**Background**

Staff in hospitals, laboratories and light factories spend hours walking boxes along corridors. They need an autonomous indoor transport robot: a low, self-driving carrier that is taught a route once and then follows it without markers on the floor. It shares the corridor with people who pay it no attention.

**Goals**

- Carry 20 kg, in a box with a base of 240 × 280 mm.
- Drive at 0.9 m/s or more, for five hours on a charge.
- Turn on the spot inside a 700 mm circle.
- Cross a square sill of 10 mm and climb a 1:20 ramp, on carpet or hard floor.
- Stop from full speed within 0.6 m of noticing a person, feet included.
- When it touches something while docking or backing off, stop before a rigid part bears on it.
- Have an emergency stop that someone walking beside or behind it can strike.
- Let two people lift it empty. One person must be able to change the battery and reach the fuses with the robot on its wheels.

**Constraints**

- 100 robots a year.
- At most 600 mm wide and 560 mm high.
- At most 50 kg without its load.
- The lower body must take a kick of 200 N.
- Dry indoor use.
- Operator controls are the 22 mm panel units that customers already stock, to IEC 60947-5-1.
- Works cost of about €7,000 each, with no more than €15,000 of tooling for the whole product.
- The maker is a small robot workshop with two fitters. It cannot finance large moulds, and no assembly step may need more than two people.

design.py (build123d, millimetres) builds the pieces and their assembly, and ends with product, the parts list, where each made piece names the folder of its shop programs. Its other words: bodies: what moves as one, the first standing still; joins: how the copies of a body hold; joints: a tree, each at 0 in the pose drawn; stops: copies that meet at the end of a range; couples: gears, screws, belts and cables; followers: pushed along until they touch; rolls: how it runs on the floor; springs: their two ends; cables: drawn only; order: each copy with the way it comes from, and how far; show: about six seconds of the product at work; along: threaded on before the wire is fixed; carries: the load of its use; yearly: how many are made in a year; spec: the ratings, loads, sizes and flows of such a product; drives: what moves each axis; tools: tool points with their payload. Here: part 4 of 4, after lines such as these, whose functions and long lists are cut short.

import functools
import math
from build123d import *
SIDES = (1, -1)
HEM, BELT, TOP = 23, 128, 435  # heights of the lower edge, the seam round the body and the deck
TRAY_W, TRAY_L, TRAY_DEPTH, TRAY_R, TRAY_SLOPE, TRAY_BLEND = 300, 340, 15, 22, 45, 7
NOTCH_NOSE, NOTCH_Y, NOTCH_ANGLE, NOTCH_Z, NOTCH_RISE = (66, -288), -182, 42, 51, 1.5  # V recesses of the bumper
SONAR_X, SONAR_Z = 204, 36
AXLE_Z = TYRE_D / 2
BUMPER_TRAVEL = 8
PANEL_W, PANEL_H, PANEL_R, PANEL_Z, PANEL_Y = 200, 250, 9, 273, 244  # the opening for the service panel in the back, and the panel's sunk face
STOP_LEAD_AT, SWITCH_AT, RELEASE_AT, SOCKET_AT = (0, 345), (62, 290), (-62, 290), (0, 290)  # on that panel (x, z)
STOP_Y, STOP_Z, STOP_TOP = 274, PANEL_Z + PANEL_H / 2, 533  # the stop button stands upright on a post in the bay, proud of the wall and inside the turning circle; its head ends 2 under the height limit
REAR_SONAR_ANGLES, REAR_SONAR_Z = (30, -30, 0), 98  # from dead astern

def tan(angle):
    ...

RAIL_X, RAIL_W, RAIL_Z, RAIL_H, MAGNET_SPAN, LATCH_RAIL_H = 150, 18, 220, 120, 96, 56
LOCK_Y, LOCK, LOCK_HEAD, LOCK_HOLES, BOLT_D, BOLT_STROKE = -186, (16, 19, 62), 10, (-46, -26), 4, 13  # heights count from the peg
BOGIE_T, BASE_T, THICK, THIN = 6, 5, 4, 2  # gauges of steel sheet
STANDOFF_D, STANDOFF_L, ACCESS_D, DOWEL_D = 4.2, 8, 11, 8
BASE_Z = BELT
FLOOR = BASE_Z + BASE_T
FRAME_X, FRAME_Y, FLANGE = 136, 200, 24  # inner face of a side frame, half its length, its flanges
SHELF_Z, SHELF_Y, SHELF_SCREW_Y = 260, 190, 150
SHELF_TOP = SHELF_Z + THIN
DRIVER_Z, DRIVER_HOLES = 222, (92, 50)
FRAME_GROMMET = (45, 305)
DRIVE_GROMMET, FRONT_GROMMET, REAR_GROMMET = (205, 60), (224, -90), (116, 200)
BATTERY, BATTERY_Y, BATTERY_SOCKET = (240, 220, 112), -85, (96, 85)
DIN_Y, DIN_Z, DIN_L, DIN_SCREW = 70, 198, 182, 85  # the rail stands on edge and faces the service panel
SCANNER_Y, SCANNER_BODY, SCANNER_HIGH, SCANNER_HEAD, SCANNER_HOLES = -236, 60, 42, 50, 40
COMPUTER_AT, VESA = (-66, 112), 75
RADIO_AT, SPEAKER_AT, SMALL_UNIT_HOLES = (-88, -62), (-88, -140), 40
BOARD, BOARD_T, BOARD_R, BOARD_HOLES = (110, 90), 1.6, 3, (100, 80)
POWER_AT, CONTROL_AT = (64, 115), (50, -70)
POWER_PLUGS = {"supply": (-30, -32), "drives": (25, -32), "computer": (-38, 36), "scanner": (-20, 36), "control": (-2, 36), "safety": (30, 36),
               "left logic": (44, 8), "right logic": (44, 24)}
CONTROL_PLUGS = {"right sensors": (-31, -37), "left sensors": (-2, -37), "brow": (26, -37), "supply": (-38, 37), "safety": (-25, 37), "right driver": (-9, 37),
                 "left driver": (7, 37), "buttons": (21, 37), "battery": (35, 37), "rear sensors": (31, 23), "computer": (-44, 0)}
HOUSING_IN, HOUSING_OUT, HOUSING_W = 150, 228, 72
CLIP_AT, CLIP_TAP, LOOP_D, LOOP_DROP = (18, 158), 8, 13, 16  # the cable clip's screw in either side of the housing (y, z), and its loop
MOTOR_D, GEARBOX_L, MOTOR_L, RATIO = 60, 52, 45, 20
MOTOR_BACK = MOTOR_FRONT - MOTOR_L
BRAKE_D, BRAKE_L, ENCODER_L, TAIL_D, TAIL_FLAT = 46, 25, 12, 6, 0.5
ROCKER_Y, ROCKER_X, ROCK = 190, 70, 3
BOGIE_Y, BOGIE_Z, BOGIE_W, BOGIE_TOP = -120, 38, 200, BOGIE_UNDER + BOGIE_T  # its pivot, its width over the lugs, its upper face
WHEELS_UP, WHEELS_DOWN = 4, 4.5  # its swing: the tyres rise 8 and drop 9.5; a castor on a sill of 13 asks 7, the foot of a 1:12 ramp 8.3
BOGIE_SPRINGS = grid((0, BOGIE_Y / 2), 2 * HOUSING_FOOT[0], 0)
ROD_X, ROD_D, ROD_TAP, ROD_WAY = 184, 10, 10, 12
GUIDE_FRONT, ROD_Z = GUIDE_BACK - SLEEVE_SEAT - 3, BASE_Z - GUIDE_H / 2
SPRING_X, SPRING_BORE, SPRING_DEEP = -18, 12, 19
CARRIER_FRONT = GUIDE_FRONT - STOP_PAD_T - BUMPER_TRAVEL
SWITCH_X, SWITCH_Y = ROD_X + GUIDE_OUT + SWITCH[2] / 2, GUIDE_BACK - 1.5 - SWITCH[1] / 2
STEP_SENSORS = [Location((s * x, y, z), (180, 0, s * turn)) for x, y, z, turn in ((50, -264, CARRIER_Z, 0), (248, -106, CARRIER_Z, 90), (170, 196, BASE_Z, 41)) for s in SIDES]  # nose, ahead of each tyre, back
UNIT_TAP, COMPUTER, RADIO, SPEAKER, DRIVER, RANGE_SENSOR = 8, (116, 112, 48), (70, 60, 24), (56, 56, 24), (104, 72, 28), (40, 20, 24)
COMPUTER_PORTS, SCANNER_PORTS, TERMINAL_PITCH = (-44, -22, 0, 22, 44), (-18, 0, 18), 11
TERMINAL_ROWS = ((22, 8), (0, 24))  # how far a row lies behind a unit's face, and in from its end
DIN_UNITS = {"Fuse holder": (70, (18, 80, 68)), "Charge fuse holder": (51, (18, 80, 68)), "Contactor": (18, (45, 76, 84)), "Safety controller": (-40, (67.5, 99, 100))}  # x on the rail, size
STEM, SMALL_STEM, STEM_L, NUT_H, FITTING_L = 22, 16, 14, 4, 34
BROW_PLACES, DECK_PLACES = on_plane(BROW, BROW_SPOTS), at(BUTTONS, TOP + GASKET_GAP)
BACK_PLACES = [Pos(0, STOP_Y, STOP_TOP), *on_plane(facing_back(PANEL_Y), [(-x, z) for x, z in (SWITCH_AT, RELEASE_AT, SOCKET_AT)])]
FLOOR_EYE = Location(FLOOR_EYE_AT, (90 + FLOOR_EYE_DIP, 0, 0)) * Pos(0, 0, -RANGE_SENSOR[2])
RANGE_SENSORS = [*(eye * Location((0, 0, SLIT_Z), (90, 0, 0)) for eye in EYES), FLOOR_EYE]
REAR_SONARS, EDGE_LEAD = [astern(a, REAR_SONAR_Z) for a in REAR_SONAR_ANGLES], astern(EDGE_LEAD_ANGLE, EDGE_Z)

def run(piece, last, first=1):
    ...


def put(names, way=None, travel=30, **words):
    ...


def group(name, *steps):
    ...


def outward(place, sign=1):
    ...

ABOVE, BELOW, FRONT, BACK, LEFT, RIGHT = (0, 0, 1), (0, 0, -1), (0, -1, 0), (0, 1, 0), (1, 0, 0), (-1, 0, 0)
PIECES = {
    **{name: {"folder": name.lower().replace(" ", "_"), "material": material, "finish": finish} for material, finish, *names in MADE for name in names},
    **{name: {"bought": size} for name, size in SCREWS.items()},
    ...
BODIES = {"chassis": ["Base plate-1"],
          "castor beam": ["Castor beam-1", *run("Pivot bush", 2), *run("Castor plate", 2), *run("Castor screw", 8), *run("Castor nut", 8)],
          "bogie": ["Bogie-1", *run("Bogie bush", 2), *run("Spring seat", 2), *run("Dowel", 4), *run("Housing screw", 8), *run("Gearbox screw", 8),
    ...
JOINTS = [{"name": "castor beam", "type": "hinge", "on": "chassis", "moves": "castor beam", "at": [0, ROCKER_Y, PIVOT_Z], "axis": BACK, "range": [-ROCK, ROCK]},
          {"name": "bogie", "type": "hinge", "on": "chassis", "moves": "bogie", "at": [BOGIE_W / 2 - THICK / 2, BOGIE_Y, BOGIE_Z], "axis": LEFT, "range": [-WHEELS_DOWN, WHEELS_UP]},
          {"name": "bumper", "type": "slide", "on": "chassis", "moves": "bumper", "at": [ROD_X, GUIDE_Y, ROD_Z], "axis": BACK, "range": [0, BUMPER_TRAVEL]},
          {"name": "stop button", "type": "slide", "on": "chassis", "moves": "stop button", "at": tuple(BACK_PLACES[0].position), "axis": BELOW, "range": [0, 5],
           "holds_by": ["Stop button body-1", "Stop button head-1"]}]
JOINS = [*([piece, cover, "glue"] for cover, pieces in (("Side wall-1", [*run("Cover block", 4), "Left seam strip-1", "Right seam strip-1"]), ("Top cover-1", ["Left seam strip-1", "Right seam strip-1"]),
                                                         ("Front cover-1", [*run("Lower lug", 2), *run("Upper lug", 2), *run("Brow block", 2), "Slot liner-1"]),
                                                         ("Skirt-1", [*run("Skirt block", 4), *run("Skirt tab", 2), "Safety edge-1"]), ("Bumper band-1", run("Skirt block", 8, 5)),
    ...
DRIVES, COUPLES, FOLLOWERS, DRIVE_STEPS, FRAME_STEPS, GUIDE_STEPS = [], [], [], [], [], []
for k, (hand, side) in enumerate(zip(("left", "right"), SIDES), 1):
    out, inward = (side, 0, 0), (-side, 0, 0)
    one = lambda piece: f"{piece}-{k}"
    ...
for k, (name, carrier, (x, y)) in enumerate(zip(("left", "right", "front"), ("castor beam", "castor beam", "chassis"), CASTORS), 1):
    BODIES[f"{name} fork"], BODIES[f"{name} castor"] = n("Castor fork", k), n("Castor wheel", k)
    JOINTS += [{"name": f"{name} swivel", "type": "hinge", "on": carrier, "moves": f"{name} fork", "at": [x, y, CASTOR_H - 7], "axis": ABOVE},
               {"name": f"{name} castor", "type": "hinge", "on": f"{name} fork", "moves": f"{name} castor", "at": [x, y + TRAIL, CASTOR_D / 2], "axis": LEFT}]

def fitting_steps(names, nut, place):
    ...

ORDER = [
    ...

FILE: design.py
    group("panel", put("Rear panel-1"), put("Grommet-5", BACK, 12), put("@stop", BACK, 50), put(run("Cover screw", 12, 9), FRONT, 15),
          *(step for k, (name, place) in enumerate(zip(("Main switch-1", "Brake release switch-1", "Charge socket-1"), BACK_PLACES[1:]), 6) for step in fitting_steps(name, f"Panel nut-{k}", place))),
    put("@panel", BACK, 100), put(run("Panel screw", 4), BACK, 50),
    group("liner", put("Slot liner-1"), put("Range sensor-3", tuple(Plane(FLOOR_EYE).y_dir)), put(run("Sensor screw", 6, 5), outward(FLOOR_EYE, -1), 15)),
    group("front", put("Front cover-1"), put(run("Lower lug", 2) + run("Upper lug", 2), BACK), put(run("Brow block", 2), BELOW),
          *(step for name, nut, place in zip(("Receiver-1", "Red lamp-1", "Green lamp-1"), ("Panel nut-9", "Small panel nut-1", "Small panel nut-2"), BROW_PLACES) for step in fitting_steps(name, nut, place)),
          put("@liner", BACK, 80)),
    put("@front", FRONT, 200), put(run("Cover screw", 16, 13), FRONT, 60),
    group("hatch", put("Hatch-1"), put(["Left hatch rail-1", "Right hatch rail-1"], BACK), put(run("Magnet", 2), BACK, 10)),
    put("@hatch", FRONT, 100, aside={bolt: [0, 0, -BOLT_STROKE] for bolt in run("Lock bolt", 2)}),
    put("Wheel disc-1", LEFT), put("Wheel disc-2", RIGHT)]


def cable(d, colour, *corners, starts_on="chassis", moving=0):
    """A cable along straight runs with round bends; its first moving corners go with the body that it starts on."""
    points = [Vector(p) for p in corners]
    ways = [(b - a).normalized() for a, b in zip(points, points[1:])]
    through = [(0, points[0], ways[0])]
    for k, (before, after) in enumerate(zip(ways, ways[1:]), 1):
        room = min((points[k] - points[j]).length * (0.9 if j in (0, len(ways)) else 0.48) for j in (k - 1, k + 1))
        reach = min(max(3.5 * d * tan(before.get_angle(after) / 2), 2 * d), room)
        through += [(k, points[k] - before * reach, before), (k, points[k] + after * reach, after)]
    through.append((len(ways), points[-1], ways[-1]))
    return {"d": d, "finish": f"{colour} plastic", "through": [[starts_on if k < moving else "chassis", [round(v, 2) for v in p], [round(v, 3) for v in way]] for k, p, way in through]}


def into(point, z):
    """The last two corners of a cable that comes down onto a point from height z."""
    return (point[0], point[1], z), point


def plug(board, name, z, shift=0):
    centre, plugs = {"power": (POWER_AT, POWER_PLUGS), "control": (CONTROL_AT, CONTROL_PLUGS)}[board]
    return into((centre[0] + plugs[name][0] + shift, centre[1] + plugs[name][1], SHELF_Z + STANDOFF_L + BOARD_T + 1), z)


def terminal(name, end, k, y, row=0):
    """The last two corners of a cable that comes from y behind a unit on the rail, to the k-th terminal of an upper (1) or lower (-1) row."""
    (middle, (wide, long, high)), (down, inward) = DIN_UNITS[name], TERMINAL_ROWS[row]
    x, z = middle + TERMINAL_PITCH * (k - (wide // TERMINAL_PITCH - 1) / 2), DIN_Z + end * (long / 2 - inward)
    return (x, y, z), (x, DIN_Y + high - down, z)


def over_shelf(z, end):
    """Corners that bring a lead at height z past the shelf's rear edge, and down to the terminal."""
    return (*end[0][:2], z), *end


def tail(place, reach, shift=0):
    """The first two corners of a cable that leaves a panel fitting."""
    return [tuple((place * Pos(shift, 0, -FITTING_L - z)).position) for z in (0, reach)]


def flank(place, x, y, z, reach):
    """The first two corners of a cable that leaves a sensor's side."""
    return [tuple((place * Pos(x, y + math.copysign(r, y), z)).position) for r in (0, reach)]


def bight(start, x, end):
    """Corners that hang a lead of the service panel in a loop at x, so that the panel can be drawn out, and bring it up to its end."""
    return [*start, (x, PANEL_Y - 18, 205), (x, PANEL_Y - 18, FLOOR + 14), (*end[0][:2], FLOOR + 14), *end]


def computer_port(k, reach):
    x, y = COMPUTER_AT[0] + COMPUTER_PORTS[k], COMPUTER_AT[1] - COMPUTER[1] / 2 - 4
    return (x, y - reach, SHELF_TOP + 18), (x, y, SHELF_TOP + 18)


def scanner_port(k, reach):
    x, y, z = SCANNER_PORTS[k], SCANNER_Y + SCANNER_BODY / 2 + 5, SHELF_TOP + THIN + 22
    return (x, y, z), (x, y + reach, z)


# Supply rails and what hangs on them. Each cable is sheathed, has two cores or more (the halt button's three, the start button's four), and is plugged to its sensor or fitting.
#   25.6 V battery, 25 A fuse, main switch -> power board. The charge socket joins behind that fuse, through a 10 A fuse of its own.
#       The pack reports charge, current and temperature to the control board by CAN; the robot parks at a tenth of its charge, which leaves enough to release the brakes.
#   25.6 V drive rail, 20 A fuse on the power board -> contactor -> the power stages of both motor drivers, 5 A each rated and 10 A peak.
#   25.6 V logic rail, 2 A fuse -> the drivers' logic, Hall sensors and encoders, which stay alive when the contactor drops. The drivers take their orders by CAN from the control board.
#   25.6 V safety rail, 3 A fuse -> safety controller -> contactor coil, safe-torque-off inputs, three range sensors, and on outputs of their own both brakes (0.3 A each) and both hatch locks (0.2 A each).
#       The drivers' leads bring back the encoders' pulses and a torque-on signal. The brakes open only while both drivers give that signal, and close on any travel that was not ordered.
#       Scanner field, range sensors, bumper and safety edge call a routine stop: the motors ramp down at 1.5 m/s2, which the controller watches, and the contactor stays in.
#       From full speed that takes 0.49 m with 0.1 s of delay. The fields of the scanner and of the two low range sensors, which see feet, reach 0.7 m, and shrink only with the speed.
#       They are muted only at a creep of 0.08 m/s, for docking, from which the bumper, with 0.05 s of delay, stops the robot within 7 of its 8 mm.
#       The robot turns on the spot. It reverses only to back off, by 50 at 0.05 m/s, from which the safety edge stops it within 4 mm; three sonars look behind first.
#       Stairs are barred in the map. If the third range sensor loses the floor 0.64 m ahead, the robot ramps down to a standstill, within 0.49 m. At a creep the step sensors stop it too.
#       The stop button, the halt button (the front one on the deck), an open hatch lock, the charge socket's pilot contacts, a missed ramp and a silent control board call an emergency stop:
#       the same ramp, then at standstill or after 0.8 s torque off, contactor out and brakes on. Only the start button resets the controller.
#       The brake release key is only an input. At standstill and with the stop button out it takes the torque off, opens the hatch locks and frees the brakes for pushing;
#       the stop button, or more than 0.5 m/s, closes the brakes again. With a flat pack, the charger feeds locks and brakes.
#   The 25.6 V outlets have Micro-Fit plugs and the 12 V ones JST VH, so that none fits the other.
#   12 V, 3 A from the power board's converter -> computer (1.3 A), scanner (0.4 A), control board (0.3 A) and its two lamps.
#   5 V, 1 A and 3.3 V on the control board -> five sonars, six step sensors, receiver, two buttons, gyro.
#   5 V from the computer's USB ports -> radio, speaker. The scanner reports to the computer by Ethernet.
# The leads of the deck's buttons hang in a bight, so that the top cover lifts clear before they are unplugged.
LEAD_X, DRIVER_END, SAFETY = FRAME_X + THIN + 16, DRIVER[1] / 2 + 6, "Safety controller"
BATTERY_PLUGS = [(s * BATTERY_SOCKET[0], BATTERY_Y - BATTERY[1] / 2 - 12, FLOOR + THIN + BATTERY_SOCKET[1] + 8) for s in SIDES]
RANGE_TAILS = [flank(place, -14, RANGE_SENSOR[1] / 2, RANGE_SENSOR[2] / 2, reach) for place, reach in zip(RANGE_SENSORS, (21, 21, 11))]
CABLES = [
    cable(7, "red", *into(BATTERY_PLUGS[0], 253.5)[::-1], (110, 62, 253.5), (110, 62, 166), (110, 158, 166), *terminal("Fuse holder", -1, 0, 158)),
    cable(4, "purple", *into(BATTERY_PLUGS[1], 303)[::-1], (20, -165, 303), *plug("control", "battery", 303)),
    cable(7, "red", *bight(tail(BACK_PLACES[1], 22, 4), 66, terminal("Fuse holder", 1, 0, 186))),
    cable(7, "red", *bight(tail(BACK_PLACES[1], 22, -4), 76, [(98, 200, 325), (84, 150, 325), *plug("power", "supply", 325)])),
    cable(5, "orange", *terminal("Fuse holder", 1, 0, 146)[::-1], *terminal("Charge fuse holder", -1, 0, 146)),
    cable(5, "orange", *bight(tail(BACK_PLACES[3], 16, -4), 40, terminal("Charge fuse holder", 1, 0, 190))),
    cable(3, "yellow", *bight(tail(BACK_PLACES[3], 16, 4), -34, terminal(SAFETY, 1, 2, 192))),
    cable(5, "yellow", *bight([*tail(BACK_PLACES[0], STOP_TOP - FITTING_L - STOP_LEAD_AT[1]), (0, PANEL_Y - 24, STOP_LEAD_AT[1])], -56, terminal(SAFETY, 1, 1, 192))),
    cable(3, "yellow", *bight(tail(BACK_PLACES[2], 14), -70, terminal(SAFETY, 1, 0, 194, 1))),
    cable(3, "yellow", *RANGE_TAILS[2], (-36, -240, 388), (-66, -216, 368), (-66, -212, 330), *over_shelf(330, [(-15, 197, 240), *terminal(SAFETY, 1, 4, 186, 1)])),
    cable(3, "yellow", *(tuple((EDGE_LEAD * Pos(0, 0, -z)).position) for z in (0, 24)), (150, 185, 92), (REAR_GROMMET[0], REAR_GROMMET[1] - 5, 92), (REAR_GROMMET[0], REAR_GROMMET[1] - 5, 248),
          (100, 182, 250), (10, 184, 250), *terminal(SAFETY, 1, 5, 184, 1)),
    cable(6, "red", *plug("power", "drives", 312)[::-1], *over_shelf(312, terminal("Contactor", 1, 3, 200))),
    cable(4, "yellow", *terminal(SAFETY, 1, 5, 178)[::-1], *terminal("Contactor", 1, 0, 178)),
    cable(4, "yellow", *plug("power", "safety", 334)[::-1], *over_shelf(334, terminal(SAFETY, 1, 4, 197))),
    cable(3, "yellow", *plug("control", "safety", 322)[::-1], *over_shelf(322, terminal(SAFETY, 1, 3, 197))),
    cable(4, "yellow", *scanner_port(2, 40), (-14, -120, 317), *over_shelf(317, terminal(SAFETY, 1, 0, 197))),
    cable(4, "black", *plug("power", "computer", 300)[::-1], (2, 120, 300), (2, 10, 300), *computer_port(4, 42)),
    cable(4, "black", *scanner_port(1, 30), (-12, -110, 292), (-12, -50, 310), (10, 60, 310), *plug("power", "scanner", 310)),
    cable(4, "black", *plug("power", "control", 298)[::-1], (62, 20, 298), *plug("control", "supply", 298)),
    cable(5, "blue", *scanner_port(0, 30), (-32, -130, 290), (-32, -30, 290), *computer_port(2, 45)),
    cable(4, "grey", (RADIO_AT[0], RADIO_AT[1] + RADIO[1] / 2 + 4, SHELF_TOP + 12), (RADIO_AT[0], 5, SHELF_TOP + 12), *computer_port(1, 35)),
    cable(3, "grey", (SPEAKER_AT[0] + SPEAKER[0] / 2 + 4, SPEAKER_AT[1], SHELF_TOP + 12), (-38, SPEAKER_AT[1], SHELF_TOP + 12), (-38, -102, SHELF_TOP + 12),
          (-128, -102, SHELF_TOP + 12), (-128, -15, 280), *computer_port(0, 40)),
    cable(3, "grey", *plug("control", "computer", 284)[::-1], (-24, -50, 280), *computer_port(3, 55)),
    *(cable(4, "grey", *tail(place, reach), *by, (112 - 5 * k, -216, 383 - 5 * k), (112 - 5 * k, -214, 325), *plug("control", "brow", 325, 5 - 5 * k))
      for k, (place, reach, *by) in enumerate(((BROW_PLACES[1], 16), (BROW_PLACES[0], 11, (42, -236, 392)), (BROW_PLACES[2], 16, (-52, -214, 378))))),
    *(cable(4, "yellow", *tail(place, 228 - 8 * k), (226 - 5 * k, 165 - 5 * k, 173 + 8 * k), (122, 165 - 5 * k, 173 + 8 * k), (100, 180 - 4 * k, 150 - 5 * k), *terminal(SAFETY, -1, 2 + k, 180 - 4 * k))
      for k, place in enumerate(DECK_PLACES[:2])),
    *(cable(4, "grey", *tail(place, 196 - 8 * k), (196 + 5 * k, -92 + 5 * k, 205 + 8 * k), (196 + 5 * k, -92 + 5 * k, 368 + 5 * k), (110, -92 + 5 * k, 368 + 5 * k), *plug("control", "buttons", 368 + 5 * k, 4 * k - 2))
      for k, place in enumerate(DECK_PLACES[2:])),
]
for hand, s in zip(("left", "right"), SIDES):
    mirrored = lambda *points: [(s * x, y, z) for x, y, z in points]
    (mx, my), (bx, by), (rx, ry), (gy, gz) = DRIVE_GROMMET, FRONT_GROMMET, REAR_GROMMET, FRAME_GROMMET
    loop_y, loop_z, left = HOUSING_W / 2 + LOOP_D / 2 + 1.5, AXLE_Z + CLIP_AT[0] - LOOP_DROP, s > 0
    drive_lead = lambda d, colour, x, y0, y1, run, dy, dz, high, *end: cable(d, colour, *mirrored(
        (x, y0, AXLE_Z), (x, y1, AXLE_Z), (x + run, loop_y + dy, loop_z + dz), (CLIP_AT[1] + 10, loop_y + dy, loop_z + dz), (mx - dz, my + dy, loop_z + dz), (mx - dz, my + dy, high)), *end, starts_on="bogie", moving=5)
    driver_socket = lambda end, y, z: mirrored(*into((LEAD_X, y, DRIVER_Z + end * DRIVER_END), z))
    riser = lambda k: mirrored((bx + 4 * k - 6, by + 2, 60 + 6 * k), (bx + 4 * k - 6, by + 2, 150))
    sensor_lead = lambda k, *start: cable(3, "grey", *mirrored(*start), *riser(k), *mirrored((195 + 4 * k, -112, 200), (195 + 4 * k, -112, 335 + 5 * k), (110, -112, 335 + 5 * k)),
                                          *plug("control", f"{hand} sensors", 335 + 5 * k, s * (12 - 6 * k)), starts_on="bumper", moving=len(start))
    rear_lead = lambda k, *start: cable(3, "grey", *mirrored(*start, (*start[-1][:2], 343 + 4 * k + 2 * s)), *plug("control", "rear sensors", 343 + 4 * k + 2 * s, s * (8 - 4 * k)))
    to_safety = lambda k, y, z: [*mirrored((128 - 5 * k, y, z), (94 - 5 * k, 198 + 2 * k, z)), *terminal(SAFETY, -1, 5 - k if left else k, 198 + 2 * k, 1)]
    CABLES += [
        cable(6, "red", *terminal("Contactor", -1, 3 * left, 208)[::-1], *mirrored((80, 208, 212), (112, 130, 212), (186, 130, 212), (186, 60, 290)), *driver_socket(1, 25, 290)),
        cable(3, "orange", *plug("power", f"{hand} logic", 317 - 12 * s)[::-1], *mirrored((90, gy, 317 - 12 * s), (115, gy, gz), (196, gy, gz), (196, 0, 168)), *driver_socket(-1, 0, 168)),
        cable(4, "purple", *plug("control", f"{hand} driver", gz)[::-1], *mirrored((85, -gy, gz), (LEAD_X + 4, -gy, gz)), *driver_socket(1, 0, gz)),
        cable(4, "yellow", *terminal(SAFETY, -1, 5 * left, 170)[::-1], *mirrored((88, 170, 155), (118, 148, 225), (180, 148, 225), (180, 20, 270), (180, -25, 290)), *driver_socket(1, -25, 290)),
        drive_lead(7, "black", MOTOR_BACK + 16, MOTOR_D / 2 + 8, 62, 60, 0, -2.8, 156, *driver_socket(-1, 25, 156)),
        drive_lead(4, "grey", MOTOR_BACK - BRAKE_L - ENCODER_L / 2, BRAKE_D / 2 + 7, 52, 26, -2.8, 3.2, 148, *driver_socket(-1, -25, 148)),
        drive_lead(3, "red", MOTOR_BACK - 15, BRAKE_D / 2, 46, 24, 2.5, 3.5, 150, *mirrored((202, 140, 190)), *to_safety(0, 140, 190)),
        cable(2.5, "yellow", *mirrored((SWITCH_X, SWITCH_Y - 8.5, ROD_Z), (SWITCH_X, -134, ROD_Z), (bx + 6, -134, ROD_Z), (bx, by - 4, ROD_Z), (bx, by - 4, 140), (bx + 10, -100, 197),
                                       (bx + 10, 95, 197), (122, 95, 197), (122, 150, 144), (90, 162, 141)), *terminal(SAFETY, -1, 1 + 3 * left, 162)),
        cable(3, "yellow", *RANGE_TAILS[not left], *mirrored((185, -178, 64)), *riser(0), *mirrored((206, -70, 202), (206, 110, 202)), *to_safety(1, 110, 202), starts_on="bumper", moving=3),
        cable(3, "yellow", *mirrored((RAIL_X, LOCK_Y + LOCK[1] / 2, 180), (RAIL_X, -160, 180), (174, -130, 180), (174, 125, 180)), *to_safety(2, 125, 180)),
        sensor_lead(1, (SONAR_X, NOTCH_Y + FITTING_L, SONAR_Z), (SONAR_X, -125, SONAR_Z), (SONAR_X + 8, -125, 66)),
        sensor_lead(2, *flank(STEP_SENSORS[0], 8, -6.5, 8, 12), (100, -236, 80), (184, -195, 76)),
        sensor_lead(3, *flank(STEP_SENSORS[2], 10, 6.5, 8, 14)),
        rear_lead(0, *flank(STEP_SENSORS[4], 0, 6.5, 8, 12), (140, ry - 4, 108), (rx + 4, ry, 108)),
        rear_lead(1, *tail(REAR_SONARS[0], 16)),
        *([] if left else [rear_lead(2, *tail(REAR_SONARS[2], 10), (90, 242, REAR_SONAR_Z), (rx - 4, 232, REAR_SONAR_Z), (rx - 4, ry, REAR_SONAR_Z))])]

product = {
    "name": "Autonomous transport robot",
    "yearly": 100,
    "pieces": PIECES,
    "bodies": BODIES,
    "joins": JOINS,
    "joints": JOINTS,
    "stops": [{"joint": "castor beam", "at": -ROCK, "between": ["Castor beam-1", "Buffer-1"]}, {"joint": "castor beam", "at": ROCK, "between": ["Castor beam-1", "Buffer-2"]},
              {"joint": "bogie", "at": WHEELS_UP, "between": ["Bogie-1", "Bogie buffer-1"]}, {"joint": "bogie", "at": -WHEELS_DOWN, "between": ["Bogie-1", "Buffer-3"]},
              {"joint": "bumper", "at": 0, "between": ["Bumper carrier-1", "Bumper guide-1"]}, {"joint": "bumper", "at": BUMPER_TRAVEL, "between": ["Bumper carrier-1", "Stop pad-1"]}],
    "drives": DRIVES,
    "couples": COUPLES,
    "followers": FOLLOWERS,
    "springs": [*({"copy": f"Bumper spring-{k}", "from": ["chassis", [s * (ROD_X + SPRING_X), GUIDE_FRONT + SPRING_DEEP, ROD_Z]], "to": ["bumper", [s * (ROD_X + SPRING_X), CARRIER_FRONT, ROD_Z]]}
                  for k, s in enumerate(SIDES, 1)),
                *({"copy": f"Bogie spring-{k}", "from": ["chassis", [x, y, BASE_Z]], "to": ["bogie", [x, y, BOGIE_TOP]]} for k, (x, y) in enumerate(BOGIE_SPRINGS, 1))],
    "rolls": {"along": FRONT, "wheels": [["left wheel", "Tyre-1"], ["right wheel", "Tyre-2"], *([f"{name} castor", f"Castor wheel-{k}"] for k, name in enumerate(("left", "right", "front"), 1))]},
    "tools": [{"on": "Top cover-1", "at": [0, 0, TOP - TRAY_DEPTH], "payload_kg": 20}],
    "carries": [{"on": ["Top cover-1"], "newtons": 200}],
    "cables": CABLES,
    "order": ORDER,
    "show": [{"move": {"roll": 900}, "seconds": 2.5}, {"move": {"roll": 960}, "seconds": 1}, {"move": {"bumper": BUMPER_TRAVEL}, "seconds": 0.4},
             {"move": {"left swivel": 180, "right swivel": 180, "front swivel": 180}, "seconds": 0.8}, {"move": {"roll": 910, "bumper": 0}, "seconds": 1.2}],
    "spec": {"grams": 45000, "volts": 25.6, "watts": 120, "run_hours": 5},
}
